**Background**

Warehouses and small factories move pallets between goods-in, buffer lanes and low racks all day. A specialist truck maker wants to offer them, through its dealers, an autonomous pallet stacker with initial lift: a driverless truck that fetches, carries and stacks pallets, and can raise its load end a little to cross ramps. About 300 a year are planned.

**Goals**

- Carry and stack 1,200 kg at a load centre of 600 mm.
- Raise the tops of the forks to at least 1.8 m, and get there with a full load in 20 s.
- Travel at 6 km/h with a full load on level floors, and cross 5% ramps with sharp crests.
- With the load end raised, leave 120 mm clear under the structure beneath the load, wheels and their mountings excepted.
- Find its way without floor tracks, among stacks up to 2 m high.
- Work 6 hours between charges, driving half the time and making 20 lifts an hour.
- Let a person on foot take over and drive it by hand.
- Let a dealer's fitter reach the electrics and hydraulics with hand tools and no hoist.

**Constraints**

- Pallets: EN 13698-1, 800 x 1200 x 144 mm, entered from the short end through openings 100 mm high.
- Length up to 2.5 m, width 0.95 m, travelling height 2.7 m. Mass with battery up to 1.6 t.
- Battery: the dealers' stock type, lead-acid, 24 V, 375 Ah, 295 kg, in a tray of 212 x 786 x 630 mm, changed from the side.
- Charging station: two contacts press on the truck's side, centred 284 and 512 mm above the floor.
- Indoor use on dry, smooth concrete, with people walking about. ISO 3691-4 applies.

The designer's answer:

**Standing under the pallet**

The load sets the layout. A counterbalanced truck with its front wheels 150 mm behind the fork heel has 1200 kg x 750 mm to hold. With its own centre 600 mm behind those wheels, it needs 1500 kg just to balance, which leaves no margin under 1.6 t. Legs outside the pallet need more than 800 mm between them, and two legs 125 mm wide bring that to over 1050 mm, past the 950 mm limit. So the legs go under the forks and enter the pallet with them.

Between the pallet's bottom boards there is a slot 227.5 mm wide. Forks 180 mm wide, 560 mm over both, leave 20 mm outside and 27.5 mm inside. Lowered, their tops stand at 86 mm, 14 mm under the opening's roof. Each fork is a channel bent from 6 mm S355, and the leg nests inside it. Two 15 x 35 mm ribs stiffen it, for about 130 MPa at the heel: 5.9 kN x 600 mm on the combined section.

The load wheels run 1625 mm behind the drive axle. Fully laden, each leg carries about 6.1 kN. At its root, 1 m from the wheels, that makes 6.1 kNm. Two bars of 25 x 60 mm alone would see 204 MPa in bending; 15 mm doublers inside them bring it to 127 MPa.

**Raising the load end**

The legs clear the floor by 20 mm. A 5% crest midway along the wheelbase rises 1625/4 x 0.05 = 20.3 mm, so the truck would ground. That is what the initial lift is for.

I split the truck at a vertical seam. Drive, hydraulic power unit and motor controllers stay in the front chassis; legs, battery and mast form a load frame that rises 125 mm on two guide rods. Leaving the battery behind would save 295 kg of lifting, but the battery bay's walls are the box that ties mast and legs to the guides. Two 40 mm plungers lift about 2070 kg, or 20 kN, against 34 kN rated.

The load wheels must push down by the same amount. Each wheel arm needs 6.1 kN x 146.5 / 24.3 = 37 kN. A cylinder in the leg would need a 51 mm bore at 180 bar, 61 mm over its walls, and the leg is only 60 mm deep. A pull rod does it instead, at 62 MPa in its 40 x 15 mm bar. Cranks on a common cross shaft pull the rods, and their rollers bear on two forked horns of the chassis. The wheels follow the 125 mm to within 2.5 mm. At worst, near mid-lift, each roller presses with about 6.4 kN, or 880 MPa of contact stress on a 20 mm wide track. That would dent S355, so the horns are 450 HB wear steel. A left- and right-handed adjuster in each rod levels the legs.

Large welded frames never line up exactly. The guide rods' end seats therefore float 4 mm either way until the lift has run through its stroke, and are then bolted and pinned.

**The mast**

A single-stage mast of the same reach would fit under 2.7 m, but it would stand in the navigation scanner's view all the time. Two stages close to 1490 mm. Two 35 mm plungers push the inner mast 962 mm and leaf chains double that, so the forks reach 2010 mm. The carriage rollers stand 275 mm apart and take 11.8 kN x 725 / 275 / 2 = 15.6 kN each, against 45 kN static. Even if I take a plunger as pinned over its full 2247 mm, it buckles at 30 kN; it carries 13.

**A drive whose motor stands still**

A motor that steers with the wheel twists its power leads. I stand the 3 kW motor upright on the steering axis, fixed to a carrier, and let only the gear case turn below it. A 19:65 spur stage and a 6:41 bevel set give 23.4 to 1: 150 rpm at the wheel, 7.2 km/h on a 254 mm tyre. The price is that steering 90° with the brake on also rolls the wheel 8.5 mm.

Two springs, each pressed by 50 mm at 52 N/mm, and the unit's own weight put about 6.3 kN on the wheel. Two fixed-height castors steady the corners. The unit floats 10 mm each way. Turning on the spot takes about 0.6 x 6.3 kN x 102 mm / √8 = 136 Nm, or 158 Nm with the springs fully pressed. The steering motor gives 170 Nm rated and 340 Nm at peak through its 50:1 gearbox and an 18:80 gear pair.

On a 5% ramp the full truck needs 1.8 kN: 1.3 kN for the slope and about 0.5 kN for rolling. Rated torque gives 1.4 kN and peak torque 3.5 kN, so ramps must be short. With the springs at their longest, grip is still about 3.1 kN.

**Seeing, stopping, taking over**

The navigation scanner sits at about 2.37 m on an arch of two bent 35 mm tubes. The arch stands on the chassis, so the scanner does not move with the initial lift, and the battery rises clear of it. One safety scanner looks out over the nose guard, one looks out low between the forks, and a third sweeps a sloping curtain that meets the floor over 2 m ahead, for overhanging obstacles. A metre up, though, the curtain is only 0.9 m ahead of the nose, and a stop from full speed takes 2.0 m. Either the scanner must be set flatter or the speed cut; that is still open.

The 23 Nm motor brake makes 4.2 kN at the tread, more than the 3.8 kN of grip. That is 1.45 m/s²: from 2 m/s the truck needs 1.4 m, plus 0.6 m for a 0.3 s reaction. Going down a 5% ramp leaves about 1 m/s², so speed drops there: the safety controller holds the truck to 1 m/s nose first whenever the legs are up, as they are on ramps. Even where a dip cuts the grip to 3.1 kN, (3.1 - 1.3) kN / 2.6 t = 0.7 m/s² is left, and it stops in 1² / (2 x 0.7) + 0.3 = 1.0 m.

A tiller steers by wire, and a switch in its arm lets a person drive only between 24° and 64° of tilt.

The control circuits are fed ahead of the main contactor. Their 10 A fuse sits directly on the battery socket's plus stud, because the battery's 300 A fuse would not protect a thin lead. The charging contacts stay dead until the truck is docked and at rest. Hoses and cables cross the seam in loops that follow the lift.

**Making and servicing 300 a year**

The frames are mostly laser- and plasma-cut plate, welded and powder coated; bored lugs are held in line on mandrels. At this volume, patterns for sand casting pay where a shape cannot well be cut or bent from plate: gear case, carrier, nose guard, fork tips and tiller yoke. They need draft and, but for the fork tips, machining stock on the mating faces. The hood and top cover are vacuum-formed ABS, with 3° and 5° of draft. The spur gears are hobbed. The bevel set, motors, bearings, cylinders, chains, wheels and sensors are bought, so dealers can get most wearing parts.

The drive unit is shimmed on the bench and raised into the chassis. Load frame, mast, electrics, tiller and arch follow, then battery and covers. For service, four screws free the hood. The battery rolls out sideways on five rollers once it is unplugged, the clip on its leads is undone and its three-screw lock is off.

**Check against the brief**

- Payload, 1200 kg at 600 mm: to be proof-tested. The shanks behind the forks are the first to watch, at an estimated 160 to 180 MPa. A proof test does not show fatigue, so the life of their welds at 20 lifts an hour has to be worked out before release.
- Fork height: met, 2010 mm against 1800.
- Lift time: to be tested. At 110 mm/s, 1.8 m takes 16 s, but that needs 1.43 kW of hydraulic power from a 1.7 kW motor, which is tight.
- Speed: met nose first with the legs down and the forks at carrying height, 7.2 km/h against 6, provided that the curtain is set flatter: as it stands, a stop within its 0.9 m allows only about 4.5 km/h. Forks first with the legs up, or with a load hiding the rear scanner, it creeps at 0.3 m/s. The brief names no direction, so how far it must carry loads that way is a question for the buyer.
- Ramps, 5%: met on short ramps only, on peak torque and with the legs up. The buyer has to be asked how long the ramps are, and the motor's heating tested on the longest, at 1.8 / 1.4 = 1.3 times rated torque. The nose does not rise; 28 mm high and 390 mm ahead of where the castors touch the floor, it grounds at a ramp foot of about 7%.
- Clearance: met, 135 mm at the rods' rear eyes against 120.
- Pallet entry: met in size, with the gaps above; steering in within the 20 mm is to be tested.
- Navigation among 2 m stacks: scanner height met, at 2.37 m; route-keeping to be tested.
- Six hours: to be tested. I reckon 7.2 kWh usable at about 1 kW.
- Driving by hand: partly met. The tiller steers and drives, but nothing yet holds the truck's 7.2 km/h down to the 6 km/h that ISO 3691-1 allows with a walking driver. The safety controller needs that limit.
- Access: partly met. With the hood off, the power unit, valves and motor controllers lie open to hand tools. The initial lift's cylinders sit between chassis and load frame, and the hydraulic tee and charge relay behind the mast; reaching those is to be tested.
- Size: met, 2260 x 822 mm and 2412 mm high in travel, within 2500 x 950 and 2700 mm. The battery lock on one side and the charging plate on the other set the width.
- Mass: met, 1415 kg of the 1600 allowed.
- Battery and charging station: met; the 212 mm tray fits between walls 224 mm apart, and the contacts are centred at 284 and 512 mm.
- ISO 3691-4: not yet met, as the curtain sees less far ahead than a stop from full speed takes; the rest is to be tested. Sideways stability is the weak spot: with a full load at full height the truck tips at roughly 0.15 g (232 mm of half-track under a centre of gravity about 1.5 m up), so it must drive slowly with the forks up. The draw-wire encoder at the mast's foot therefore has two safe channels, and a wire that snaps runs back 19 mm past its lowest reading, which counts as forks up. By it the safety controller holds the truck to 0.3 m/s once the forks are above carrying height, which slows stacking. Even a dead stop sideways then lifts the centre of gravity only 0.3² / 2g = 5 mm, and tipping takes 232² / (2 x 1500) = 18 mm.

design.py (build123d, millimetres) builds the pieces and their assembly, and ends with product, the parts list, where each made piece names the folder of its shop programs. Its other words: bodies: what moves as one, the first standing still; joins: how the copies of a body hold; joints: a tree, each at 0 in the pose drawn; stops: copies that meet at the end of a range; loops: pins that close a linkage; couples: gears, screws, belts and cables; rolls: how it runs on the floor; springs: their two ends; cables: drawn only; order: each copy with the way it comes from, and how far; show: about six seconds of the product at work; along: threaded on before the wire is fixed; carries: the load of its use; yearly: how many are made in a year; spec: the ratings, loads, sizes and flows of such a product; drives: what moves each axis; tools: tool points with their payload; unit: two parts of one bought reducer or screw; harnesses: wires and cables with their ends, holds and runs, cut to length. Part 1 of 6:

FILE: design.py
"""Autonomous pallet stacker with initial lift, 1.2 t. X runs from the fork heel to the fork tips, Z up from the floor."""

import math
from contextlib import contextmanager
from functools import cache

from build123d import *


UP, DOWN, FORE, AFT, NEAR, FAR = (0, 0, 1), (0, 0, -1), (-1, 0, 0), (1, 0, 0), (0, -1, 0), (0, 1, 0)
SIDES = (-1, 1)
PITCH = {3: 0.5, 4: 0.7, 5: 0.8, 6: 1, 8: 1.25, 10: 1.5, 12: 1.75, 14: 1.5, 16: 1.5, 18: 1, 22: 1.5, 30: 1.5}  # coarse to M12
CLEAR = {3: 3.4, 4: 4.5, 5: 5.5, 6: 6.6, 8: 9, 10: 11, 12: 13.5}
TIGHT = 0.02  # interference of a bearing ring in its seat
EDGE_BREAK = 0.3  # brushed onto the plates that a hand meets, which are too large for the tumbler
SLOT_PLAY = 1  # of a second dowel, either way along its slot
BUTTON_HOLE = 22.3  # IEC 60947-5-1 panel hole

# Axes
AXLE_X, WHEEL_D, WHEEL_W = -677, 254, 102
AXLE_Z = WHEEL_D / 2
INITIAL_LIFT, RAM_STROKE, SPRING_TRAVEL = 125, 962, 10
MAST_UP = 165

# Drive chassis
HALF, SHELL_T, SHELL_R = 393, 10, 80
INSIDE = HALF - SHELL_T
SKIRT_X, SKIRT_LOW, SKIRT_TOP, SKIRT_RISE = -930, 25, 250, 42
CHEEK_X, CHEEK_TOP, SEAM_X = -838, 937, -622
WING_T, WING_Y, WEB_T, WEB_X, WEB_TOP, HORN_X = 20, 180, 20, -512, 700, -470
WING_X = SEAM_X - WING_T
BULKHEAD_T, BLOCK_T, SHELF_Z = 12, 40, 165
SHELF_TOP = SHELF_Z + BLOCK_T
DECK_Z, DECK_T, DECK_X = 905, 12, (-770, SEAM_X)
DECK_TOP = DECK_Z + DECK_T
CASTOR_X, CASTOR_Y, CASTOR_D, CASTOR_W, CASTOR_TRAIL = -760, 272, 125, 60, 40
CASTOR_BOLTS = (80, 105)  # EN 12532 top plate
GUIDE_X, GUIDE_Y, GUIDE_D, GUIDE_LUG, GUIDE_TOP, RAM_Y, RAM_TOP, RAM_PORT = -565, 325, 40, 38, 805, 243, 430, 240
ROD_D, SEAT_T, SEAT_SIZE, SEAT_PIN, SEAT_PIN_PITCH, FLOAT_HOLE = GUIDE_D - 0.2, 12, (80, 56), 8, 58, 24  # the rods' play comes off the rods
GUIDE_LOW, GUIDE_HIGH = SHELF_TOP + SEAT_T, GUIDE_TOP - SEAT_T
LUG_Z = (GUIDE_LOW, GUIDE_HIGH - INITIAL_LIFT - BLOCK_T)
GUIDE_BUSH, PIN_BUSH, STUB_BUSH, SHAFT_BUSH, PINION_BUSH = (40, 44, 40), (20, 23, 20), (20, 23, 10), (22, 25, 25), (40, 44, 15)  # ISO 3547
SPRING_Y, SUPPORT_Z, COLLAR_T, ROD_FOOT, ROD_LENGTH = 125, (440, 660), 20, 385, 335
SPRING_D, SPRING_WIRE, SPRING_COILS, SPRING_FREE = 72, 10, 8, 200
COLLAR_Z = SUPPORT_Z[0] + BLOCK_T + SPRING_TRAVEL
SPRING_FITTED = SUPPORT_Z[1] - COLLAR_Z - COLLAR_T
NOSE_X, GUARD_Y, GUARD_Z, GUARD_WALL, SCANNER_X, SCANNER_Z = -1110, 280, (28, 158), 12, -1012, 70
HOOD_X, HOOD_BACK, HOOD_LOW, HOOD_CROWN, HOOD_CORNER, HOOD_WALL = -918, -775, 240, 5000, 72, 3.7
HOOD_KNEE, HOOD_BROW = (-900, 690), (-845, 948)
COVER_Y, COVER_WALL, COVER_GAP, POST_LENGTH = 298, 3.1, 0.5, 35
COVER_TOP = DECK_TOP + POST_LENGTH + COVER_WALL
HORN_AT, GAUGE_AT, GAUGE_PEG = (-708, 299), (-718, -215), 30

# Drive unit, about the steering axis
SPUR_M, MOTOR_TEETH, SPUR_TEETH, BEVEL_TEETH, CROWN_TEETH = 2, 19, 65, 6, 41
STEER_M, STEER_TEETH, RING_TEETH, BACKLASH = 3, 18, 80, 0.15
LAY_Y = SPUR_M * (MOTOR_TEETH + SPUR_TEETH) / 2
STEER_R, ENCODER_ANGLE = STEER_M * (STEER_TEETH + RING_TEETH) / 2, 234
TRAY_LOW, TRAY_FLOOR, TRAY_TOP, TRAY_HALF, SPUR_ROOM, PINION_ROOM = 257, 267, 298, 90, 138, 56
DRUM_D, DRUM_ROOM, DRUM_FLOOR, DRUM_FACE, SNOUT_D, SNOUT_FACE = 184, 148, 68, 128, 92, -16
WHEEL_BEARING, LAY_BEARING, HEAD_BEARING = (40, 68, 19), (25, 47, 15), (28, 52, 16)  # ISO 355: 32008, 32005, and 320/28, which passes over the bevel pinion's teeth
WHEEL_BORE, LAY_BORE, HEAD_BORE = (size[1] - TIGHT for size in (WHEEL_BEARING, LAY_BEARING, HEAD_BEARING))
WHEEL_SEATS, WHEEL_NECK, LAY_SEATS, LAY_NECK = (15, 41), 60, (207, 309), 40
SPUR_Z, SPUR_W, PINION_Z, PINION_W, STEER_Z, STEER_W = 272, 22, 273, 24, 322, 18
RING_Z, RING_W, RING_PILOT, SLEW_Z, SLEW = 320, 20, 80, 342, (115, 240, 28)
CARRIER_Z, PAD_Z, BOSS_TOP, MOTOR_PILOT, MOTOR_TOP, BRAKE_H = 370, 396, 430, 110, 625, 48
CARRIER_RELIEF, MOTOR_SEAL, SEAL_Z = 178, (45, 62, 8), 307
TOWER_Y, TOWER_W, TOWER_WAIST, TOWER_HEAD, TOWER_FILLET = 53.5, 160, (65, 222), (100, TRAY_FLOOR - 5), 6  # waist and head: depth, height
SPLINE_M, SPLINE_TEETH, SPLINE_ANGLE, SPLINE_PLAY = 1.25, 28, 25, 0.04

# Load frame
BAY_X, BAY_LOW, BAY_TOP = (-612, -162), 35, 900
FRONT_WALL, REAR_WALL, FLOOR, FRONT_WALL_TOP = (-508, -496), (-272, -252), (156, 176), 770
BATTERY, BATTERY_AT = (212, 786, 630), (-384, 12, 200)  # tray for twelve 3 PzS cells of IEC 60254-2
BED_Y, BED_ROLLER, BED_AXLE, LOCK_T = (-350, -175, 0, 175, 350), (32, 190), 12, 6  # the roller bed under it
BED_Z, LOCK_Y = BATTERY_AT[2] - BED_ROLLER[0] / 2, BATTERY_AT[1] + BATTERY[1] / 2
CHARGE, CHARGE_AT, CONTACT, CONTACT_PITCH, CONTACT_SEAT = (306, 432, 18), (-368, 398), (130, 76, 10), 228, 8
LID_T, LID_X, LID_HINGE = 2, (DECK_X[1] + 29, -275), (-273.5, 908)  # ISO 13854: 25 mm for fingers, to the deck and to the rear hoop
LID_APRON = COVER_TOP - INITIAL_LIFT - 1  # it still overlaps the top cover when the legs are raised
LEG_Y, LEG_W, LEG_LOW, LEG_TOP, LEG_END, BAR_T, BAR_END, NOSE_T = 190, 125, 20, 80, 1119, 25, 780, 10
DOUBLER, DOUBLER_END = (810, 15, LEG_TOP - LEG_LOW), 500
LEG_COVER_X = 170  # ahead of it the pull rod rises between the bars
ROLLER_D, ROLLER_W, BOGIE_X, BOGIE_HALF = 85, 85, 948, 47
CRANK_AT, CRANK_LEVER, CRANK_ARM = (-440, 53), (35, 16.5), (-125, 12)
ARM_AT, ARM_LEVER, ARM_TIE, ARM_STOP = (801.5, 62), (26, -25), (42, 1), 15
ARM_TIP = (BOGIE_X - ARM_AT[0], ROLLER_D / 2 - ARM_AT[1])
PIN_D, PIN_HOLE, EYE_D, FRONT_EYE_D, CAM_D, FORK_GAP, LUG_T = 20, 20.03, 34, 38, 30, 42, 12
PIN_GRIP, ARM_GRIP = FORK_GAP + 2 * LUG_T, LEG_W + 2 * NOSE_T
ARM_T, ARM_HALF, BOGIE_T, BOGIE_OUT, PULL_BAR, PULL_FLARE = 10, 62, 8, 51.5, (40, 15), 70
BOGIE_DEPTH = 45  # of the bogie plates, which leave the floor clearance of the legs
ROD_FRONT = Vector(CRANK_AT[0] + CRANK_LEVER[0], 0, CRANK_AT[1] + CRANK_LEVER[1])
ROD_REAR = Vector(ARM_AT[0] + ARM_LEVER[0], 0, ARM_AT[1] + ARM_LEVER[1])
PULL_AXIS = Pos(ROD_FRONT) * Rot(0, (ROD_REAR - ROD_FRONT).get_angle(Vector(AFT)), 0)
# Along the pull rod from its front pin: eye, lock nut, the adjuster's collar, and the socket on the bar; it sets the rod by 6 either way
ADJUSTER_D, ADJUSTER_AT, ADJUSTER_LENGTH, ADJUSTER_COLLAR, ADJUSTER_DEPTH = 30, 81, 104, (40, 14), 34
EYE_END, ROD_SOCKET, SOCKET_START, WELD_BEVEL = 58, (70, 40, 40), 104, 6
PULL_LENGTH = round((ROD_REAR - ROD_FRONT).length - EYE_D / 2 - SOCKET_START - ROD_SOCKET[0] - 0.05, 1)

# Mast and carriage
MAST_X, MAST_TOP, OUTER_Y, INNER_Y, CHEEK_Y, CHANNEL = -125, 1490, 330, 286, 242, (95, 40, 12)
MAST_FACE = MAST_X - CHANNEL[0] / 2
FOOT_Z, MAST_LOW, HEAD_Z, HEAD_T = 90, 105, 1390, 25
ANCHOR_TIE_Z, ANCHOR_TIE_T, TIE_Z, TIE_T, TIE_X, GUARD_T = 855, 30, (930, 1290), 20, -242, 4
MAST_ROLLER_Z, CARRIAGE_ROLLER_Z, MAST_ROLLER_D, STUB_HOLE = (150, 505), (143, 418), 70.4, 25
CHAIN_Y, SHEAVE_X, SHEAVE_Z, SHEAVE_PITCH, CHAIN_D = 125, -155, 1325, 100, 14
CHAIN_LINKS, CHAIN_PITCH, PULLEY_W = 97, 15.875, 20  # leaf chain BL534
FORK, FORK_T, FORK_R, FORK_TOP, RIB = (1150, 180, 55), 6, 14, 86, (700, 15, 35)
CARRIAGE_W, CARRIAGE_T, CARRIAGE_TOP, YOKE_Z = 780, 20, 536, 200
FORK_LOW, RIB_Y = FORK_TOP - FORK[2], [LEG_Y + k * (FORK[1] / 2 - FORK_T - RIB[1] / 2) for k in SIDES]
SHANK_X, SHANK_TOP = -72, (440, 340)  # a shank behind each fork rib, inner and outer
HEEL_BAR = (30, RIB_Y[1] - RIB_Y[0] - RIB[1], 30)
STOP_BLOCK, STOP_BLOCK_X, OVERRUN = (30, 30, 50), -73, 5
FORK_NOSE, NOSE_SHOULDER, HEEL_BEVEL, RIB_BEVEL, WELD_LAND = 80, 53, 5, 8, 6

# Tiller
TURRET_X, TURRET_D, TURRET_TOP, TURRET_TURN = -712, 100, 966, 60  # the grip stops clear of the arch; the wheel is steered 1.5 times as far
STOP_R, STOP_DOWEL, STOP_SLOT = 41, (12, 26), (12.6, 12)
TILLER_W, TILLER_WALL, TILLER_R, TILLER_LEAN, TILLER_OFFSET, TILLER_TOP = 60, 3, 9, 5, 14, 255
TILLER_MITRE, TILLER_HEEL, TILLER_PIN = 52, -40, 12
GAS_LOW, GAS_HIGH, GAS_Y = (-20, -16), (-14, 135), -11.5
GRIP_Y, GRIP_Z, GRIP_D, GRIP_WALL, GRIP_REACH, GRIP_R, GRIP_RISE = 128, 395, 22, 2, 128, 45, 10
THROTTLE_AT = (-92, 447)

# Arch and control housing
TUBE_D, TUBE_WALL, ARCH_Y, ARCH_TOP, CABLE_HOLE = 35, 2, 358, 2193, 20
HOOPS = {"front": ((-752, 924), (-680, 1120), (-531, 1250)), "rear": ((-678, 924), (-614, 1100), (-472, 1230))}
HOOP_ROOF = ((ARCH_Y, 1730, 250), (302, 2115, 150), (110, ARCH_TOP, 250))
FOOT_T, SHEET_T, TAPPED_T, CROWN_X, LIDAR_X, SPOT_X = 12, 3, 5, (-546, -457), -501, -660
CROWN_TOP = ARCH_TOP + TUBE_D / 2 + TAPPED_T
BOX_X, BOX_Z, SCREEN_AT, SCREEN = -618, (1452, 1688), (185, 1588), (196, 132)
BOX_BACK, BOX_Y = HOOPS["rear"][2][0] + TUBE_D / 2, ARCH_Y + TUBE_D / 2
CRADLE_Y = 54

# Electrics
PANEL_T, BOARD, BOARD_LIFT = 6, (230, 120, 1.6), 10
PANEL_X = WING_X - PANEL_T
POST_H, STUD, LUG, BUSBAR_PITCH = 8, 18, 3, 113
BUSBAR = (BUSBAR_PITCH + 22, 20, 4)
FUSE_HOLDER, FUSE_TONGUE, FUSE_TAB = (50, 18, 20), (16, 2), (6.3, 0.8, 8)  # for a 10 x 38 cartridge of IEC 60269-2; tab of IEC 61210
HOLDER_START = (BUSBAR[0] - BUSBAR_PITCH) / 2 + 0.3  # from its stud: the busbar's square end keeps it from turning
HOLDER_END = HOLDER_START + FUSE_HOLDER[0]

S355, S235, SHAFT_STEEL = "structural steel S355", "mild steel S235", "hardened shaft steel"
RED, BLACK, GREY, SLATE = "#e3101c paint", "#151617 paint", "#4a4c50 paint", "#323d4a paint"


# ---------------------------------------------------------------- drawing aids


def at(point, way=UP, along=None):
    """A place whose z axis points the given way."""
    way = Vector(way).normalized()
    along = along or ((0, way.X, 0) if abs(way.X) > 0.9 else (1, 0, 0))
    return Plane(point, x_dir=Vector(along) - way * way.dot(Vector(along)), z_dir=way).location


def spot(place, point=(0, 0, 0)):
    return tuple(round(v, 3) for v in (place * Pos(*point)).position)


def heading(place, way=UP):
    return tuple(round(v, 5) for v in (place * Pos(*way)).position - place.position)


def plan(z=0):
    return Plane.XY.offset(z)


def side(y=0):
    """Sketch in x and z; extrudes toward -y."""
    return Plane.XZ.offset(-y)


def front(x=0):
    """Sketch in y and z; extrudes toward +x."""
    return Plane.YZ.offset(x)


def grid(width, height, z=0, x=0, y=0, way=UP):
    return [at((x + i * width / 2, y + j * height / 2, z), way) for i in (SIDES if width else (0,)) for j in (SIDES if height else (0,))]


def polar(radius, angle):
    return radius * math.cos(math.radians(angle)), radius * math.sin(math.radians(angle))


def bolt_circle(d, count, z=0, start=0):
    return [at((*polar(d / 2, start + 360 * k / count), z)) for k in range(count)]


def mirrored(half):
    """Completes an outline that is symmetric about its second axis."""
    return [*half, *[(-p[0], *p[1:]) for p in reversed(half) if p[0]]]


def flipped(half):
    """Completes an outline that is symmetric about its first axis."""
    return [*half, *[(p[0], -p[1], *p[2:]) for p in reversed(half) if p[1]]]


def rounded_path(points, radii, closed):
    """Lines and tangent arcs through the corners."""
    corners = []
    for k, (p, r) in enumerate(zip(points, radii)):
        if not r:
            corners.append([p])
            continue
        a, b = (points[k - 1] - p).normalized(), (points[(k + 1) % len(points)] - p).normalized()
        half = math.radians(a.get_angle(b)) / 2
        corners.append([p + a * (r / math.tan(half)), p + (a + b).normalized() * (r / math.sin(half) - r), p + b * (r / math.tan(half))])
    edges = []
    for corner, following in zip(corners, corners[1:] + [corners[0] if closed else None]):
        if len(corner) == 3:
            edges.append(Edge.make_three_point_arc(*corner))
        if following and (following[0] - corner[-1]).length > 1e-6:
            edges.append(Edge.make_line(corner[-1], following[0]))
    return Wire(edges)


def outline(corners, plane=Plane.XY):
    """A sketch from corners (u, v) or (u, v, radius)."""
    face = Face(rounded_path([Vector(*c[:2]) for c in corners], [c[2] if len(c) > 2 else 0 for c in corners], True))
    return plane * (face if face.normal_at().Z > 0 else -face)


def rectangle(u0, u1, v0, v1, plane=Plane.XY, r=0):
    return outline([(u0, v0, r), (u1, v0, r), (u1, v1, r), (u0, v1, r)], plane)


def lobes(circles, plane=Plane.XY):
    """A sketch wrapped round circles (u, v, radius), given counter-clockwise."""
    normals = [math.atan2(b[1] - a[1], b[0] - a[0]) - math.acos((a[2] - b[2]) / math.dist(a[:2], b[:2])) for a, b in zip(circles, circles[1:] + circles[:1])]
    rim = lambda c, angle: (c[0] + c[2] * math.cos(angle), c[1] + c[2] * math.sin(angle))
    edges = []
    for k, c in enumerate(circles):
        sweep_angle = (normals[k] - normals[k - 1]) % math.tau
        edges.append(Edge.make_three_point_arc(*[rim(c, normals[k - 1] + sweep_angle * f) for f in (0, 0.5, 1)]))
        edges.append(Edge.make_line(rim(c, normals[k]), rim(circles[(k + 1) % len(circles)], normals[k])))
    return plane * Face(Wire(edges))


def shifted(corners, by):
    """An open run of corners moved to its left, with radii to suit."""
    points, moved = [Vector(*c[:2]) for c in corners], []
    ways = [(b - a).normalized() for a, b in zip(points, points[1:])]
    for c, p, a, b in zip(corners, points, ways[:1] + ways, ways + ways[-1:]):
        q = p + Vector(-a.Y - b.Y, a.X + b.X) * (by / (1 + a.dot(b)))
        moved.append((q.X, q.Y, c[2] - by * math.copysign(1, a.cross(b).Z) if len(c) > 2 and c[2] else 0))
    return moved


def folded(corners, t, plane):
    """The section of a bent sheet: one skin runs through the corners, the metal lies to its left."""
    return outline([*corners, *reversed(shifted(corners, t))], plane)


def chamfered(profile):
    """A turned profile of corners (r, z) or (r, z, chamfer), as plain points."""
    points = []
    for k, c in enumerate(profile):
        p = Vector(*c[:2])
        near = [p + (Vector(*n[:2]) - p).normalized() * c[2] for n in (profile[k - 1], profile[(k + 1) % len(profile)])] if len(c) > 2 else [p]
        points += [(q.X, q.Y) for q in near]
    return points


def half_section(profile):
    return outline(chamfered(profile), Plane.XZ)


def ring(bore, d, length, c=0.5, z=0):
    return [(bore / 2, z, c), (d / 2, z, c), (d / 2, z + length, c), (bore / 2, z + length, c)]


def rod(d, length, c=1, z=0):
    return [(0, z), (d / 2, z, c), (d / 2, z + length, c), (0, z + length)]


def stepped_rod(steps, c=1):
    """From rising steps (diameter, from, to)."""
    first, *middle, last = [(d / 2, z) for d, *span in steps for z in span]
    return [(0, first[1]), (*first, c), *middle, (*last, c), (0, last[1])]


def gear(module, teeth, plane=Plane.XY, angle=20, backlash=BACKLASH, heights=(1.25, 1)):
    """Involute teeth, the first on +x; heights: below and above the pitch circle, in modules."""
    pitch = module * teeth / 2
    base, root, tip = pitch * math.cos(math.radians(angle)), pitch - heights[0] * module, pitch + heights[1] * module
    involute = lambda r: math.degrees(math.tan(math.acos(base / r)) - math.acos(base / r))
    half = lambda r: 90 / teeth - math.degrees(backlash / 2 / pitch) + involute(pitch) - involute(max(r, base))
    flank, edges = (max(base, root), pitch, tip), []
    for a in (360 * k / teeth for k in range(teeth)):
        for s in SIDES:
            edges.append(Edge.make_three_point_arc(*[polar(r, a + s * half(r)) for r in flank]))
            if root < base:
                edges.append(Edge.make_line(polar(root, a + s * half(root)), polar(base, a + s * half(base))))
        edges.append(Edge.make_three_point_arc(*[polar(tip, a + s * half(tip)) for s in (-1, 0, 1)]))
        edges.append(Edge.make_three_point_arc(*[polar(root, a + b) for b in (half(root), 180 / teeth, 360 / teeth - half(root))]))
    face = Face(Wire.combine(edges)[0])
    return plane * (face if face.normal_at().Z > 0 else -face)


def holes(places, d, depth, above=0):
    with Locations(*[p * Pos(0, 0, (above - depth) / 2) for p in places]):
        Cylinder(d / 2, depth + above, mode=Mode.SUBTRACT)


def bosses(places, d, height):
    with Locations(*[p * Pos(0, 0, height / 2) for p in places]):
        Cylinder(d / 2, height)


def tap_drill(d):
    return round(d - PITCH[d] + 0.01, 1)


def tapped(places, d, depth):
    """Blind threads, drilled three pitches deeper."""
    holes(places, d, depth)
    holes(places, tap_drill(d), depth + 3 * PITCH[d])


def dowel_slot(place, d):
    """The mouth of a second dowel's seat: as wide as the dowel, and longer along the line to the first, which lies across the z axis."""
    p, half = place.position, d / 2 + SLOT_PLAY
    return rectangle(-half, half, -d / 2, d / 2, Plane(p, x_dir=(p.X, p.Y, 0), z_dir=UP), d / 2)


def countersunk(places, d, depth):
    """For ISO 10642 heads."""
    with Locations(*places):
        CounterSinkHole(CLEAR[d] / 2, 1.12 * d, depth, 90)


def block(x0, x1, y0, y1, z0, z1, r=0, mode=Mode.ADD):
    extrude(rectangle(x0, x1, y0, y1, plan(z0), r), z1 - z0, mode=mode)


def edges_broken(blank, t, open_holes=()):
    """A plate of thickness t, with the cut edges of its outline, windows and open holes (by diameter) broken on both faces."""
    on_face = lambda e: round(e.length / math.pi, 1) in open_holes if e.is_closed else e.length > t + EDGE_BREAK
    with BuildPart() as plate:
        add(blank)
        normals = {}
        for face in plate.faces():
            for edge in face.edges().filter_by(on_face):
                normals.setdefault(edge, []).append(face.normal_at(edge @ 0.5))
        chamfer([edge for edge, sides in normals.items() if sides[0].get_angle(sides[-1]) > 60], EDGE_BREAK)
    return plate.part


def sunk(places, depth):
    return [p * Pos(0, 0, -depth) for p in places]


def moved(by, places):
    return [by * p for p in places]


def threads(places, d, depth, male=False):
    return [{"male": male, "d": d, "pitch": PITCH[d], "from": spot(p), "to": spot(p, (0, 0, -depth))} for p in places]


def stud_threads(places):
    return threads(sunk(places, -STUD), 8, STUD, True)


PIECES = {}


def piece(entry):
    def enter(maker):
        folder = maker.__name__.removeprefix("make_")
        PIECES[folder.replace("_", " ").capitalize()] = entry if "bought" in entry else {"folder": folder, **entry}
        return cache(maker)

    return enter


def made(material, finish):
    return piece({"material": material, "finish": finish})


def bought(name, material, finish, grams, **more):
    return piece({"bought": name, "material": material, "finish": finish, "grams": grams, **more})


# ---------------------------------------------------------------- standard parts

SCREW_KINDS = {"Screw": "ISO4762", "Bolt": "ISO4017", "Button screw": "ISO7380", "Countersunk screw": "ISO10642", "Set screw": "ISO4026"}
HEAD = {3: 5.5, 4: 7, 5: 8.5, 6: 10, 8: 13, 10: 16, 12: 18}
KEY = {3: 2.5, 4: 3, 5: 4, 6: 5, 8: 6, 10: 8, 12: 10}
SMALL_KEY = {4: 2.5, 5: 3, 6: 4, 8: 5, 10: 6, 12: 8}


def hexagon(flats, z):
    return outline([polar(flats / math.sqrt(3), 60 * k) for k in range(6)], plan(z))


@cache
def make_screw(kind, d, length):
    with BuildPart() as screw:
        revolve(half_section([(0, -length), (d / 2, -length, 0.1 * d), (d / 2, 0), (0, 0)]))
        if kind == "Bolt":
            extrude(hexagon(HEAD[d], 0), 0.625 * d)
        elif kind == "Screw":
            revolve(half_section([(0, 0), (HEAD[d] / 2, 0), (HEAD[d] / 2, d, 0.1 * d), (0, d)]))
            extrude(hexagon(KEY[d], 0.45 * d), d, mode=Mode.SUBTRACT)
        elif kind == "Button screw":
            r = 0.95 * d if d < 6 else 0.875 * d
            revolve(outline([(0, 0), (r, 0), (r, 0.55 * d, 0.47 * d), (0, 0.55 * d)], Plane.XZ))
            extrude(hexagon(SMALL_KEY[d], 0.15 * d), d, mode=Mode.SUBTRACT)
        elif kind == "Countersunk screw":
            revolve(half_section([(0, -0.62 * d), (d / 2, -0.62 * d), (1.12 * d, 0), (0, 0)]))
            extrude(hexagon(SMALL_KEY[d], -0.4 * d), d, mode=Mode.SUBTRACT)
        else:
            extrude(hexagon(d / 2, -0.45 * d), d, mode=Mode.SUBTRACT)
    return screw.part


NUT = {4: (7, 3.2), 5: (8, 4.7), 6: (10, 5.2), 8: (13, 6.8), 12: (18, 10.8)}  # across flats, height


@cache
def make_nut(d):
    with BuildPart() as nut:
        extrude(hexagon(NUT[d][0], 0), NUT[d][1])
        Hole(d / 2)
    return nut.part


LOCK_NUT_H = {4: 5, 5: 6.2, 6: 7}  # ISO 10511


@cache
def make_lock_nut(d):
    with BuildPart() as nut:
        add(make_nut(d))
        revolve(half_section(ring(d, NUT[d][0] - 0.5, LOCK_NUT_H[d], 0.2)))
    return nut.part


@cache
def make_sleeve(bore, d, length, c=0.3, z=0):
    with BuildPart() as sleeve:
        revolve(half_section(ring(bore, d, length, c, z)))
    return sleeve.part


def make_bush(bore, d, length):
    """The bore as pressed in."""
    return make_sleeve(bore + 0.06, d, length)


WASHER_T = 1.6


def make_washer(d):
    return make_sleeve(d + 0.4, 2 * d, WASHER_T, 0.1)


def make_spring_pin(d, length):
    return make_sleeve(0.6 * d, d, length, 0.2)


@cache
def make_dowel(d, length):
    with BuildPart() as dowel:
        revolve(half_section(rod(d, length, 0.5)))
    return dowel.part


SHOULDER_D, SHOULDER_THREAD = 16, (12, 18)  # ISO 7379


@cache
def make_shoulder_bolt(d, length):
    thread, end = SHOULDER_THREAD[0] / 2, -length - SHOULDER_THREAD[1]
    with BuildPart() as bolt:
        revolve(half_section([(0, end), (thread, end, 1), (thread, -length), (d / 2 - 0.02, -length, 0.5), (d / 2 - 0.02, 0), (0.75 * d, 0), (0.75 * d, 11, 1), (0, 11)]))
        extrude(hexagon(d / 2, 5), 6, mode=Mode.SUBTRACT)
    return bolt.part


CIRCLIP = {8: (7.6, 0.8, 1.5), 12: (11.5, 1, 1.8), 16: (15.2, 1, 2.2), 20: (19, 1.2, 2.6), 30: (28.6, 1.5, 3.5), 35: (33, 1.5, 3.9)}  # DIN 471: groove, thickness, width


@cache
def make_circlip(d):
    groove, t, width = CIRCLIP[d]
    with BuildPart() as clip:
        bosses([Pos()], groove + 2 * width, t)
        bosses(grid(3 * width, 0, y=-groove / 2 - 0.5 * width), 1.6 * width, t)
        holes(grid(3 * width, 0, t, y=-groove / 2 - 0.6 * width), 0.7 * width, t)
        Hole(groove / 2)
        block(-0.6 * width, 0.6 * width, -d, 0, 0, t, mode=Mode.SUBTRACT)
    return clip.part


def groove(d, r, z):
    """The corners of a DIN 471 groove that starts at z, in a rising profile."""
    floor, t, _ = CIRCLIP[d]
    return [(r, z), (floor / 2, z), (floor / 2, z + t + 0.1), (r, z + t + 0.1)]


def headed_pin(d, grip, stock=0):
    r, seat = d / 2 - 0.015 + stock, -grip - 0.3 - CIRCLIP[d][1]
    return [(0, seat - 2.5), (r, seat - 2.5, 0.8 + stock), *groove(d, r, seat), (r, 0), (d / 2 + 2.5, 0), (d / 2 + 2.5, 3.5, 0.5), (0, 3.5)]


KEYS = {12: (4, 4, 14, 2.5), 16: (5, 5, 18, 3), 20: (6, 6, 25, 3.5), 28: (8, 7, 18, 4)}  # DIN 6885 by shaft: width, height, length, depth in the shaft


def key_place(d, z):
    """The floor of a key's seat, on the +x side of a shaft along z."""
    return at((d / 2 - KEYS[d][3], 0, z), AFT, UP)


def key_outline(d, place=Pos()):
    width, _, length, _ = KEYS[d]
    return rectangle(-length / 2, length / 2, -width / 2, width / 2, Plane(place), width / 2)


def keyway_top(d):
    return d / 2 - KEYS[d][3] + KEYS[d][1] + 0.3


def keyway(d, z0, z1):
    block(0, keyway_top(d), -KEYS[d][0] / 2, KEYS[d][0] / 2, z0, z1, mode=Mode.SUBTRACT)


def key_seat(d, z):
    extrude(key_outline(d, key_place(d, z)), KEYS[d][1], mode=Mode.SUBTRACT)


@cache
def make_key(d):
    with BuildPart() as key:
        extrude(key_outline(d), KEYS[d][1])
    return key.part


BEARINGS = {"6007": (35, 62, 14), "6204": (20, 47, 14), "32005": LAY_BEARING, "320_28": HEAD_BEARING, "32008": WHEEL_BEARING}


@cache
def make_bearing_ring(number, which):
    """The rolling elements are drawn with the rings; a taper bearing's cup has its back on z = 0."""
    bore, d, width = BEARINGS[number]
    r, wall = bore / 2, (d - bore) / 2
    if len(number) == 4:
        profile = ring(bore, bore + 0.64 * wall, width, 0.3) if which == "inner" else ring(bore + 0.64 * wall + 0.1, d, width, 0.3)
    elif which == "inner":
        profile = [(r, 0.5), (r + 0.5 * wall, 0.5), (r + 0.78 * wall, 0.76 * width), (r + 0.45 * wall, width), (r, width, 1)]
    else:
        profile = [(r + 0.5 * wall + 0.05, 0), (d / 2, 0, 1), (d / 2, 0.76 * width), (r + 0.78 * wall + 0.05, 0.76 * width), (r + 0.5 * wall + 0.05, 0.5)]
    with BuildPart() as race:
        revolve(half_section(profile))
    return race.part


SHIM_T, GLAND_D, GLAND_H = 1, 16, 24  # shims are picked in steps of 0.05 at assembly, and drawn at their middle size


@bought("shim ring DIN 988 20 x 28 x 1", "steel", "blackened steel", 2.4)
def make_shim_ring():
    return make_sleeve(20.1, 28, SHIM_T, 0.1)


def make_shim(bore, d):
    return make_sleeve(bore + 0.1, d - 0.2, SHIM_T, 0.1)


@bought("strain-relief gland M16 x 1.5, nylon, closed on 5 mm cable", "PA6", "black plastic", 7, threads=threads([Pos()], GLAND_D, 8, True))
def make_cable_gland():
    with BuildPart() as gland:
        extrude(hexagon(19, 0), 5)
        revolve(half_section([(0, -8), (GLAND_D / 2, -8, 1), (GLAND_D / 2, 8), (9.5, 8), (9.5, GLAND_H, 3), (0, GLAND_H)]))
        Hole(2.55)
        holes([Pos(0, 0, 10)], 10.5, 18)
    return gland.part


@bought("panel nut M22 x 1.5", "PA6", "black plastic", 4, threads=threads([Pos(0, 0, 6)], 22, 6))
def make_panel_nut():
    with BuildPart() as nut:
        extrude(hexagon(27, 0), 6)
        Hole(11)
    return nut.part


def standoff(d, flats, length):
    with BuildPart() as post:
        extrude(hexagon(flats, 0), length)
        bosses([at((0, 0, 0), DOWN)], d, min(2 * d, 8))
        holes([Pos(0, 0, length)], d, 2.4 * d)
    return post.part


def standoff_threads(d, length):
    return threads([Pos()], d, min(2 * d, 8), True) + threads([Pos(0, 0, length)], d, 2.4 * d)


# ---------------------------------------------------------------- drive chassis

GUARD_BOLTS = [at((SKIRT_X + SHELL_T, s * 245, z), AFT) for s in SIDES for z in (60, 120)]
BRACKET_SCREWS = [at((SKIRT_X - 5, s * 38, 120), FORE) for s in SIDES]
SCANNER_CABLE = at((SKIRT_X - 5, 0, SCANNER_Z + 40), FORE)
HOOD_SCREWS = [at((-800, s * HALF, z), (0, s, 0)) for s in SIDES for z in (340, 640)]
SHELF_SCREW_X = -666
HORN = at((HORN_AT[0], -INSIDE, HORN_AT[1]), FAR)
HORN_SCREWS = grid(18, 0, 3, y=-52)
PANEL_BOLTS = [(u, z) for u in (196, 366) for z in (290, 735, 888)]
PACK_Y, PACK_Z = 285, 470
# Two switches look through the near wing at the guide lugs, each within 5 mm of one end of the initial lift
SWITCH_D, SWITCH_Y, SWITCH_Z = 18, 346, {"legs down": LUG_Z[1] + 5, "legs up": LUG_Z[0] + BLOCK_T + INITIAL_LIFT - 5}
PACK_BOLTS = [(PACK_Y + s * 78, PACK_Z) for s in SIDES]
COVER_POSTS = grid(0, 2 * 265, DECK_TOP, -655) + grid(0, 2 * 130, DECK_TOP, -735)
FOOT_BOLTS = [(x, 318) for x in (-755, -705, -656)]
FOOT_CABLES = [(hoop[0][0], -ARCH_Y) for hoop in HOOPS.values()]
TURRET_SCREWS = bolt_circle(90, 4, DECK_TOP + 7, 45)
VENT_D, HOOK_D, CABLE_WAY_D = 10, 26, 30


def chassis_shell_blank():
    corner_r, ramp_start = SHELL_R + SHELL_T, 50
    with BuildPart() as shell:
        extrude(folded(flipped([(SEAM_X, HALF), (SKIRT_X, HALF, corner_r)]), SHELL_T, plan(SKIRT_LOW)), CHEEK_TOP - SKIRT_LOW)
        shoulder = SKIRT_TOP + SKIRT_RISE
        flank = [(SKIRT_X - 1, SKIRT_LOW), (-715, SKIRT_LOW, 100), (SEAM_X, 55), (SEAM_X, CHEEK_TOP, 10), (-764, CHEEK_TOP, 20), (CHEEK_X, 690, 700), (CHEEK_X, shoulder), (SKIRT_X - 1, shoulder)]
        extrude(outline(flank, side()), HALF + 1, both=True, mode=Mode.INTERSECT)
        # the skirt's rim climbs to the side plates round each corner
        cx, cy = SKIRT_X + corner_r, HALF - corner_r
        dx, dy = polar(2 * corner_r, 180 - ramp_start)
        extrude(outline(flipped([(cx, cy), (cx + dx, cy + dy)]), plan(SKIRT_TOP)), 60, mode=Mode.SUBTRACT)
        for s in SIDES:
            fans = [Plane.XZ.rotated((0, 0, s * (180 - ramp_start - (90 - ramp_start) * k / 4))) for k in range(5)]
            loft([Pos(cx, s * cy) * rectangle(SHELL_R - 5, corner_r + 5, SKIRT_TOP + SKIRT_RISE * k / 4, shoulder + 20, fan) for k, fan in enumerate(fans)], mode=Mode.SUBTRACT)
        vents = [(-706 + 2.5 * k + 20 * j, 670 + 22 * k) for k in range(8) for j in (0, 1)]
        grille = [HORN_AT] + [(HORN_AT[0] + polar(26, 45 * k)[0], HORN_AT[1] + polar(26, 45 * k)[1]) for k in range(8)]
        holes([at((x, HALF, z), FAR) for x, z in vents + grille], VENT_D, 2 * HALF)
        holes([at((-724, HALF, 588), FAR)], HOOK_D, 2 * HALF)  # crane hook
        countersunk([at((SHELF_SCREW_X, s * HALF, SHELF_Z + BLOCK_T / 2), (0, s, 0)) for s in SIDES], 10, SHELL_T)
        countersunk(HOOD_SCREWS, 6, SHELL_T)
        holes(GUARD_BOLTS, CLEAR[12], SHELL_T)
        holes(BRACKET_SCREWS, 8, 20)
        holes([SCANNER_CABLE], CABLE_WAY_D, 20)
        holes(moved(HORN, HORN_SCREWS), 5, 20)
    return shell.part


@made(S355, RED)
def make_chassis_shell():
    return edges_broken(chassis_shell_blank(), SHELL_T, (VENT_D, HOOK_D, CABLE_WAY_D))


def wing_blank():
    with BuildPart() as wing:
        extrude(rectangle(WING_Y, INSIDE, 60, DECK_Z, front()), WING_T / 2, both=True)
        holes([at((-WING_T / 2, y, z), FORE) for y, z in PANEL_BOLTS], 8, WING_T)
        holes([at((-WING_T / 2, y, z), FORE) for y, z in PACK_BOLTS], 10, WING_T)
        holes([at((-WING_T / 2, RAM_Y, RAM_PORT), FORE)], 36, WING_T)
        holes([at((-WING_T / 2, SWITCH_Y, z), FORE) for z in SWITCH_Z.values()], SWITCH_D + 4, WING_T)
    return wing.part


@made(S355, RED)
def make_wing():
    return edges_broken(wing_blank(), WING_T)


TRACK_Z = CRANK_AT[1] + CRANK_ARM[1]


def web_track(stock=0):
    half, end = CAM_D / 2 + 0.2 - stock, CRANK_AT[0] + CRANK_ARM[0] - CAM_D / 2 - 3 + stock
    return rectangle(end, HORN_X + 25, TRACK_Z - half, TRACK_Z + half, side(-WEB_T / 2), 12 - stock)


def web_plate(stock):
    with BuildPart() as web:
        extrude(outline([(SEAM_X, LEG_LOW), (HORN_X, LEG_LOW), (HORN_X, 115), (WEB_X, 160, 20), (WEB_X, WEB_TOP), (SEAM_X, WEB_TOP)], side()), WEB_T / 2, both=True)
        extrude(web_track(stock), -WEB_T, mode=Mode.SUBTRACT)
    return web.part


@made("wear steel 450 HB", RED)
def make_web():
    """Its forked horn is the track of the crank's roller; the lower jaw holds it when the load rollers strike a threshold."""
    return edges_broken(web_plate(0), WEB_T)


@made(S355, RED)
def make_bulkhead():
    with BuildPart() as bulkhead:
        extrude(rectangle(-WING_Y, WING_Y, 345, WEB_TOP, front()), BULKHEAD_T)
    return bulkhead.part


@made(S355, RED)
def make_rod_support():
    back = WEB_X - BULKHEAD_T - GUIDE_X
    with BuildPart() as support:
        extrude(outline(flipped([(back, WING_Y), (-38, WING_Y), (-38, 90, 20), (0, 50, 20)])), BLOCK_T)
        holes(grid(0, 2 * SPRING_Y, BLOCK_T), GUIDE_BUSH[1], BLOCK_T)
    return support.part


@made(S355, RED)
def make_castor_shelf():
    with BuildPart() as shelf:
        extrude(outline([(WING_X, 190), (WING_X, INSIDE), (CHEEK_X, INSIDE), (CHEEK_X, 190, 20)]), BLOCK_T / 2, both=True)
        holes(grid(*CASTOR_BOLTS, BLOCK_T / 2, CASTOR_X, CASTOR_Y), 10, BLOCK_T)
        tapped([at((SHELF_SCREW_X, INSIDE, 0), FAR)], 10, 18)
    return shelf.part


@made(S355, RED)
def make_ram_shelf():
    with BuildPart() as shelf:
        extrude(rectangle(SEAM_X, WEB_X - 6, WING_Y + WEB_T, 368), BLOCK_T / 2, both=True)
        holes([Pos(GUIDE_X, RAM_Y, BLOCK_T / 2)], CLEAR[12], BLOCK_T)
        holes([Pos(GUIDE_X, GUIDE_Y, BLOCK_T / 2)], FLOAT_HOLE, BLOCK_T)
        holes(grid(SEAT_PIN_PITCH, 0, BLOCK_T / 2, GUIDE_X, GUIDE_Y), SEAT_PIN, BLOCK_T)
    return shelf.part


@made(S355, RED)
def make_guide_cap():
    with BuildPart() as cap:
        extrude(outline(flipped([(SEAT_SIZE[0] / 2 + 4, 35, 20), (SEAM_X - GUIDE_X, 35)])), WING_T)
        Hole(FLOAT_HOLE / 2)
        holes(grid(SEAT_PIN_PITCH, 0, WING_T), SEAT_PIN, WING_T)
    return cap.part


@made(S355, "zinc steel")
def make_rod_seat():
    """Holds one end of a guide rod. It floats by 4 either way until the load frame has lined the rod up, and is then pinned to the chassis."""
    with BuildPart() as seat:
        with BuildSketch():
            RectangleRounded(*SEAT_SIZE, 12)
        extrude(amount=SEAT_T)
        Hole(SHOULDER_D / 2)
        holes(grid(SEAT_PIN_PITCH, 0, SEAT_T), SEAT_PIN, SEAT_T)  # drilled through the chassis' holes at assembly, and drawn at their nominal place
    return seat.part


HEAVY_WASHER = (17, 40, 6)


@bought("heavy washer DIN 7349, 17 x 40 x 6", "steel", "zinc steel", 48)
def make_heavy_washer():
    return make_sleeve(*HEAVY_WASHER)


@made(S355, RED)
def make_deck():
    with BuildPart() as deck:
        block(*DECK_X, -INSIDE, INSIDE, DECK_Z, DECK_TOP)
        holes([Pos(TURRET_X, 0, DECK_TOP)], 2 * TURRET_SPIGOT + 0.5, DECK_T)
        holes([Pos(*GAUGE_AT, DECK_TOP)], 40, DECK_T)
        holes([Pos(x + 3, y, DECK_TOP) for x, y in FOOT_CABLES], 22, DECK_T)
        holes([Pos(x, s * y, DECK_TOP) for x, y in FOOT_BOLTS for s in SIDES], 10, DECK_T)
        holes(moved(Pos(TURRET_X, 0, 0), TURRET_SCREWS), 6, 30)
        holes(SENSOR_POSTS, 4, DECK_T)
        holes(COVER_POSTS, 5, DECK_T)
    return deck.part


GUIDE_LENGTH = GUIDE_HIGH - GUIDE_LOW - SHIM_T  # a shim takes up the weldment's tolerance
ROD_SHANK = BOSS_TOP - ROD_FOOT - 2  # stays at the bar's size, for its seat in the carrier
GUIDE_ROD, SUSPENSION_ROD, ROD_THREAD = rod(ROD_D, GUIDE_LENGTH), stepped_rod([(GUIDE_D, 0, ROD_SHANK), (ROD_D, ROD_SHANK, ROD_LENGTH)]), 26
ROD_PILOT, GUIDE_THREAD = (SHOULDER_D, 14), 32
SPRING_COLLAR = ring(GUIDE_D, SPRING_D, COLLAR_T)


@made(SHAFT_STEEL, "ground steel")
def make_guide_rod():
    """A fitted bolt's shoulder centres each end, and carries its side load."""
    ends = [at((0, 0, 0), DOWN), Pos(0, 0, GUIDE_LENGTH)]
    with BuildPart() as guide:
        revolve(half_section(GUIDE_ROD))
        tapped(ends, 12, GUIDE_THREAD)
        holes(ends, *ROD_PILOT)
    return guide.part


@made(SHAFT_STEEL, "ground steel")
def make_suspension_rod():
    with BuildPart() as guide:
        revolve(half_section(SUSPENSION_ROD))
        tapped([at((0, 0, 0), DOWN)], 12, ROD_THREAD)
        holes([at((GUIDE_D / 2, 0, COLLAR_Z + COLLAR_T / 2 - ROD_FOOT), AFT)], 8, GUIDE_D + 1, 1)
    return guide.part


@made("steel C45", "zinc steel")
def make_spring_collar():
    with BuildPart() as collar:
        revolve(half_section(SPRING_COLLAR))
        holes([at((SPRING_D / 2, 0, COLLAR_T / 2), AFT)], 8, SPRING_D + 1, 1)
    return collar.part


@made("spring steel", "blackened steel")
def make_suspension_spring():
    with BuildPart() as spring:
        bosses([Pos()], SPRING_D, SPRING_FITTED)  # the room that the coils take
        Hole(SPRING_D / 2 - SPRING_WIRE)
    return spring.part


def guard_form(inset, low):
    prow = shifted(flipped([(SKIRT_X + 40 + inset, GUARD_Y), (SKIRT_X - 45, GUARD_Y), (NOSE_X - 15, 0)]), inset)
    with BuildPart() as form:
        extrude(outline(prow, plan(low)), GUARD_Z[1] - inset - low, taper=3)
        for radius, is_there in ((110, lambda y: y < 1), (40, lambda y: y > 200)):
            fillet([e for e in form.edges() if e.bounding_box().size.Z > 50 and e.center().X < SKIRT_X and is_there(abs(e.center().Y))], radius - inset)
        fillet([e for e in form.faces().sort_by(Axis.Z)[-1].edges() if e.bounding_box().min.X < SKIRT_X], 18 - inset)
    return form.part


def guard_hollow(low):
    with BuildPart() as hollow:
        add(guard_form(GUARD_WALL, GUARD_Z[0] - 1))
        extrude(outline(mirrored([(222, low), (215, GUARD_Z[1] - GUARD_WALL + 0.5, 8)]), front(NOSE_X)), 300, mode=Mode.INTERSECT)
    return hollow.part


def guard_casting(stock=0, hollow=True):
    """A prow, cored from below and behind; stock lies on the face that is bolted to the skirt."""
    low, high = GUARD_Z
    with BuildPart() as guard:
        add(guard_form(0, low))
        if hollow:
            add(guard_hollow(low - 0.5), mode=Mode.SUBTRACT)
        extrude(outline([(SKIRT_X + 1.9 * stock, low - 1), (SKIRT_X + stock, high + 1), (0, high + 1), (0, low - 1)], side()), HALF, both=True, mode=Mode.SUBTRACT)
        with Locations((SCANNER_X, 0, high - GUARD_WALL / 2)):
            Cone(66, 68, GUARD_WALL + 2, mode=Mode.SUBTRACT)
    return guard.part


@made("ductile iron", SLATE)
def make_scanner_guard():
    with BuildPart() as guard:
        add(guard_casting())
        tapped(sunk(GUARD_BOLTS, SHELL_T), 12, 24)
    return guard.part


SCANNER_SCREWS = grid(70, 70, way=DOWN)

@made(S235, BLACK)
def make_scanner_bracket():
    with BuildPart() as bracket:
        extrude(folded([(SCANNER_X - 50, SCANNER_Z - 5), (SKIRT_X, SCANNER_Z - 5, 11), (SKIRT_X, 138)], 5, side()), 55, both=True)
        holes(BRACKET_SCREWS, CLEAR[8], 5)
        holes([SCANNER_CABLE], CABLE_WAY_D, 5)
        holes(moved(Pos(SCANNER_X, 0, SCANNER_Z - 5), SCANNER_SCREWS), CLEAR[5], 5)
    return bracket.part


@bought("safety laser scanner, 275 degrees, 24 V 7 W, two OSSD outputs, field sets switched over a safe serial link, M12 plug", "aluminium", "black plastic", 1150, threads=threads(SCANNER_SCREWS, 5, 9))
def make_front_scanner():
    with BuildPart() as scanner:
        block(-52, 52, -54, 54, 0, 70, 18)
        revolve(outline([(0, 70), (52, 70), (52, 95), (47, 98), (61, 140), (63, 142), (63, 160, 10), (0, 160)], Plane.XZ))
        bosses([at((52, 0, 40), AFT)], 16, 8)
        holes(SCANNER_SCREWS, 5, 9)
    return scanner.part


HOOD_AXIS = Axis((HOOD_X + HOOD_CROWN, 0, 0), UP)
HOOD_SLOPE = (Vector(HOOD_BROW[0], 0, HOOD_BROW[1]) - Vector(HOOD_KNEE[0], 0, HOOD_KNEE[1])).normalized()
KEY_SWITCH = Pos(HOOD_AXIS.position) * Rot(0, 0, -2) * at(Vector(HOOD_KNEE[0], 0, HOOD_KNEE[1]) + HOOD_SLOPE * 180 - HOOD_AXIS.position, (-HOOD_SLOPE.Z, 0, HOOD_SLOPE.X))


def hood_form(inset, low=HOOD_LOW, back=HOOD_BACK):
    """The hood's skin, or its inside: a crowned front that leans back and rolls over into the top, between drafted flanks."""
    end, draft = HOOD_BACK + 90, math.tan(math.radians(3))
    profile = shifted([(HOOD_X, HOOD_LOW - 30), (*HOOD_KNEE, 700), (*HOOD_BROW, 85), (end, 958)], -inset)
    flank = lambda x: INSIDE - 2 - inset + (x - HOOD_BACK) * draft
    with BuildPart() as form:
        revolve(outline([*profile, (profile[-1][0], profile[0][1])], side()).rotate(HOOD_AXIS, -6), HOOD_AXIS, 12)
        extrude(outline(flipped([(x, flank(x)) for x in (end + 60, HOOD_X - 10)])), 1000, mode=Mode.INTERSECT)
        flanks = form.faces().sort_by(Axis.Y)
        fillet([e for f in (flanks[0], flanks[-1]) for e in f.edges() if e.center().Z > HOOD_LOW and e.center().X < end], HOOD_CORNER - inset)
        block(HOOD_X - 10, back, -HALF, HALF, low, 1000, mode=Mode.INTERSECT)
    return form.part


@made("ABS", "#3b4559 plastic")
def make_hood():
    with BuildPart() as hood:
        add(hood_form(0))
        add(hood_form(HOOD_WALL, HOOD_LOW - 5, HOOD_BACK + 5), mode=Mode.SUBTRACT)
        holes(HOOD_SCREWS, 9, 25)
        holes([KEY_SWITCH], BUTTON_HOLE + 0.2, 8, 2)
    return hood.part


RIVET_NUT_FLANGE = 2.9


@bought("flanged blind rivet nut M6 for plastics", "aluminium", "aluminium", 3, threads=threads([Pos()], 6, 14))
def make_rivet_nut():
    with BuildPart() as nut:
        revolve(half_section([(3, -14), (4.5, -14), (4.5, -RIVET_NUT_FLANGE), (7, -RIVET_NUT_FLANGE), (7, 0), (3, 0)]))
    return nut.part


def cover_form(inset, low=DECK_TOP + COVER_GAP):
    lean = (DECK_TOP - low) * math.tan(math.radians(5)) - inset
    with BuildPart() as form:
        extrude(rectangle(HOOD_BACK + 1.5 - lean, DECK_X[1] + lean, -COVER_Y - lean, COVER_Y + lean, plan(low), 18 + lean), COVER_TOP - inset - low, taper=5)
        fillet(form.faces().sort_by(Axis.Z)[-1].edges(), 7 - inset)
    return form.part


TURRET_HOLE, PEG_HOLE = TURRET_D + 2, Pos(GAUGE_AT[0] + GAUGE_PEG, GAUGE_AT[1], COVER_TOP)
COVER_SCREWS = moved(Pos(0, 0, COVER_TOP - DECK_TOP), COVER_POSTS)


@made("ABS", "#343b48 plastic")
def make_top_cover():
    with BuildPart() as cover:
        add(cover_form(0))
        add(cover_form(COVER_WALL, DECK_TOP - 5), mode=Mode.SUBTRACT)
        holes([Pos(TURRET_X, 0, COVER_TOP)], TURRET_HOLE, 5)
        holes([Pos(*GAUGE_AT, COVER_TOP)], BUTTON_HOLE, 5)
        holes([*COVER_SCREWS, PEG_HOLE], CLEAR[5], 5)
    return cover.part


@bought("male-female hexagon standoff M5 x 35 + 8", "steel", "zinc steel", 13, threads=standoff_threads(5, POST_LENGTH))
def make_cover_post():
    return standoff(5, 8, POST_LENGTH)


CASTOR = "heavy swivel castor 125 x 60, polyurethane, plate 135 x 110, 700 kg"


@bought(CASTOR, "steel", "zinc steel", 1400)
def make_castor_plate():
    with BuildPart() as plate:
        block(-55, 55, -67.5, 67.5, SHELF_Z - 8, SHELF_Z, 12)
        revolve(half_section([(0, 132), (22, 132), (22, 137.9), (14, 137.9), (14, 148), (46, 148), (46, SHELF_Z - 8), (0, SHELF_Z - 8)]))
        holes(grid(*CASTOR_BOLTS, SHELF_Z), CLEAR[10], 8)
    return plate.part


@bought(CASTOR, "steel", "zinc steel", 1700)
def make_castor_fork():
    with BuildPart() as fork:
        extrude(outline([(-32, 147.9), (-32, 130), (CASTOR_TRAIL - 12, 44, 14), (CASTOR_TRAIL + 22, 44, 14), (30, 147.9)], side()), 39, both=True)
        block(-50, 80, -31, 31, 30, 138, mode=Mode.SUBTRACT)
        bosses([Pos(0, 0, 138)], 96, 9.9)
        holes([Pos(0, 0, 148)], 28.1, 11)
        bosses([at((CASTOR_TRAIL, -42, CASTOR_D / 2), FAR)], 20, 84)
    return fork.part


@bought(CASTOR, "polyurethane", "#b8792c rubber", 2300)
def make_castor_wheel():
    with BuildPart() as wheel:
        revolve(half_section(flipped([(10.05, 30.8), (18, 30.8), (22, 22), (44, 22), (48, CASTOR_W / 2), (CASTOR_D / 2, CASTOR_W / 2, 4)])))
    return wheel.part


# ---------------------------------------------------------------- drive unit

AXLE = at((0, 0, AXLE_Z), FAR)
TRAY = mirrored([(0, -85, 60), (TRAY_HALF, -50, 30), (TRAY_HALF, 132, 30), (0, 166, 76)])
TRAY_SCREWS = [Pos(s * x, y, RING_Z) for s in SIDES for x, y in ((52, -52), (78, 45), (76, 120))]
TRAY_DOWELS = grid(2 * 78, 0, TRAY_TOP)  # the first places the lid, the second clocks it
LID_SLOT, SLOT_DEPTH = dowel_slot(TRAY_DOWELS[1], 6), 15
DRUM_SCREWS, DRUM_LEAD_IN = bolt_circle(166, 6, DRUM_FACE + 8), 1
PLUG_D, DRAIN_PLUG, FILL_PLUG = 14, Pos(0, 59, DRUM_FACE + 8), Pos(0, 140, RING_Z)
BREATHER_COLLAR, BREATHER_THREAD, BREATHER_SOCKET = (19, 3), 12, (6, 7)  # DIN 908 M14x1.5
BREATHER_SEAT = (BREATHER_COLLAR[0] + 1, BREATHER_COLLAR[1])  # the collar lies flush, under the steering pinion's path
LEVEL_PLUG = at((-TRAY_HALF, LAY_Y, SPUR_Z + 3 + PLUG_D / 2), FORE)  # filled to its lower edge, the oil wets 3 mm of the spur wheel
OIL_WAY, OIL_WAY_SIZE = Pos(42, LAY_Y + 2, TRAY_FLOOR), (12, 86)  # joins tray and drum beside the bearing
WHEEL_BOLTS = [p * Rot(180, 0, 0) for p in bolt_circle(90, 5, -45)]
SLEW_CIRCLE = 217
SLEW_INNER, SLEW_OUTER = bolt_circle(139, 8, CARRIER_Z, 22.5), bolt_circle(SLEW_CIRCLE, 8, PAD_Z, 22.5)
SLEW_DOWELS = bolt_circle(SLEW_CIRCLE, 2, CARRIER_Z, 90)  # they centre the bearing under the motor
CARRIER_SLOT = dowel_slot(SLEW_DOWELS[1], 6)
MOTOR_SCREWS, BRAKE_SCREWS = bolt_circle(188, 4, PAD_Z + 12, 45), bolt_circle(112, 3, MOTOR_TOP + BRAKE_H)
SPEED_SCREWS = grid(0, 72, MOTOR_TOP + BRAKE_H + 3)
STEER_MOTOR, STEER_ENCODER = Rot(0, 0, 180) * Pos(STEER_R, 0, 0), Rot(0, 0, ENCODER_ANGLE) * Pos(STEER_R, 0, 0)
STEER_SCREWS, ENCODER_SCREWS = bolt_circle(100, 4, PAD_Z + 8, 45), grid(0, 50, PAD_Z + 4)
ROD_SEATS = grid(0, 2 * SPRING_Y, BOSS_TOP, GUIDE_X - AXLE_X)
PADS = [(Pos(), 240, MOTOR_PILOT), (STEER_MOTOR, 120, 50), (STEER_ENCODER, 66, 20)]  # place, pad, pilot
DRAIN_HOLES = [Pos(x, s * y, PAD_Z) for x, y in ((132, 55), (46, 128)) for s in SIDES]
GATE_X = GUIDE_X - AXLE_X + 35
GATE_FLAT = rectangle(GATE_X, GATE_X + 30, -45, 45, plan(CARRIER_Z), 10)
HEAD_SINK, HEAD_ROOM = 9, 15  # counterbore for ISO 4762 M8


def drafted_drum(d, y0, draft0, y1, draft1):
    """A cylinder about the axle, whose end faces rise to a ridge on the parting."""
    with BuildPart() as drum:
        bosses([AXLE * Pos(0, 0, y0 - 10)], d, y1 - y0 + 20)
        extrude(outline(mirrored([(0, y0 - draft0), (100, y0), (100, y1), (0, y1 + draft1)])), WHEEL_D, mode=Mode.INTERSECT)
    return drum.part


def tower_section(depth, z):
    with BuildSketch(plan(z)) as section:
        with Locations((0, TOWER_Y + depth / 2)):
            Ellipse(TOWER_W / 2, depth / 2)
    return section.sketch


def case_casting(stock=0):
    """Parted on x = 0; stock lies on the three machined faces, and carries their draft. The tower flares out under the tray's walls."""
    with BuildPart() as case:
        extrude(outline(TRAY, plan(TRAY_LOW)), 50)
        extrude(outline(mirrored([(0, TRAY_LOW, 600), (100, TRAY_LOW + 3), (100, TRAY_TOP + stock), (0, TRAY_TOP + 1.9 * stock)]), side()), 200, both=True, mode=Mode.INTERSECT)
        loft([tower_section(*TOWER_WAIST), tower_section(*TOWER_HEAD)])
        fillet([e for e in case.faces().filter_by(GeomType.BSPLINE).edges() if e.bounding_box().min.Z > TRAY_LOW - 1], TOWER_FILLET)
        extrude(tower_section(*TOWER_WAIST), AXLE_Z + 30 - TOWER_WAIST[1])
        add([drafted_drum(SNOUT_D, SNOUT_FACE - stock, stock, DRUM_FLOOR, 0), drafted_drum(DRUM_D, 58, 3, DRUM_FACE + stock, stock)])
    return case.part


@made("ductile iron", GREY)
def make_gear_case():
    with BuildPart() as case:
        add(case_casting())
        holes([AXLE * Pos(0, 0, DRUM_FACE)], DRUM_ROOM, DRUM_FACE - DRUM_FLOOR)
        with Locations(AXLE * Pos(0, 0, DRUM_FACE - DRUM_LEAD_IN / 2)):
            Cone(DRUM_ROOM / 2, DRUM_ROOM / 2 + DRUM_LEAD_IN, DRUM_LEAD_IN, mode=Mode.SUBTRACT)
        holes([AXLE * Pos(0, 0, DRUM_FLOOR)], WHEEL_BORE, DRUM_FLOOR - WHEEL_SEATS[1])
        holes([AXLE * Pos(0, 0, DRUM_FLOOR)], WHEEL_NECK, DRUM_FLOOR)
        holes([AXLE * Pos(0, 0, WHEEL_SEATS[0])], WHEEL_BORE, WHEEL_SEATS[0] - SNOUT_FACE)
        holes([Pos(0, LAY_Y, TRAY_TOP)], SPUR_ROOM, TRAY_TOP - TRAY_FLOOR)
        holes([Pos(0, 0, TRAY_TOP)], PINION_ROOM, TRAY_TOP - TRAY_FLOOR)
        holes([Pos(0, LAY_Y, TRAY_FLOOR)], HEAD_BORE, TRAY_FLOOR - LAY_SEATS[0] + SHIM_T)
        holes([Pos(0, LAY_Y, LAY_SEATS[0])], LAY_NECK, 12)
        holes([OIL_WAY], *OIL_WAY_SIZE)
        holes([LEVEL_PLUG], PLUG_D, TRAY_HALF - SPUR_ROOM / 2 + 1)
        tapped(sunk(TRAY_SCREWS, RING_Z - TRAY_TOP), 8, 20)
        holes(TRAY_DOWELS, 6, 12)
        tapped(moved(AXLE, sunk(DRUM_SCREWS, 8)), 6, 14)
    return case.part
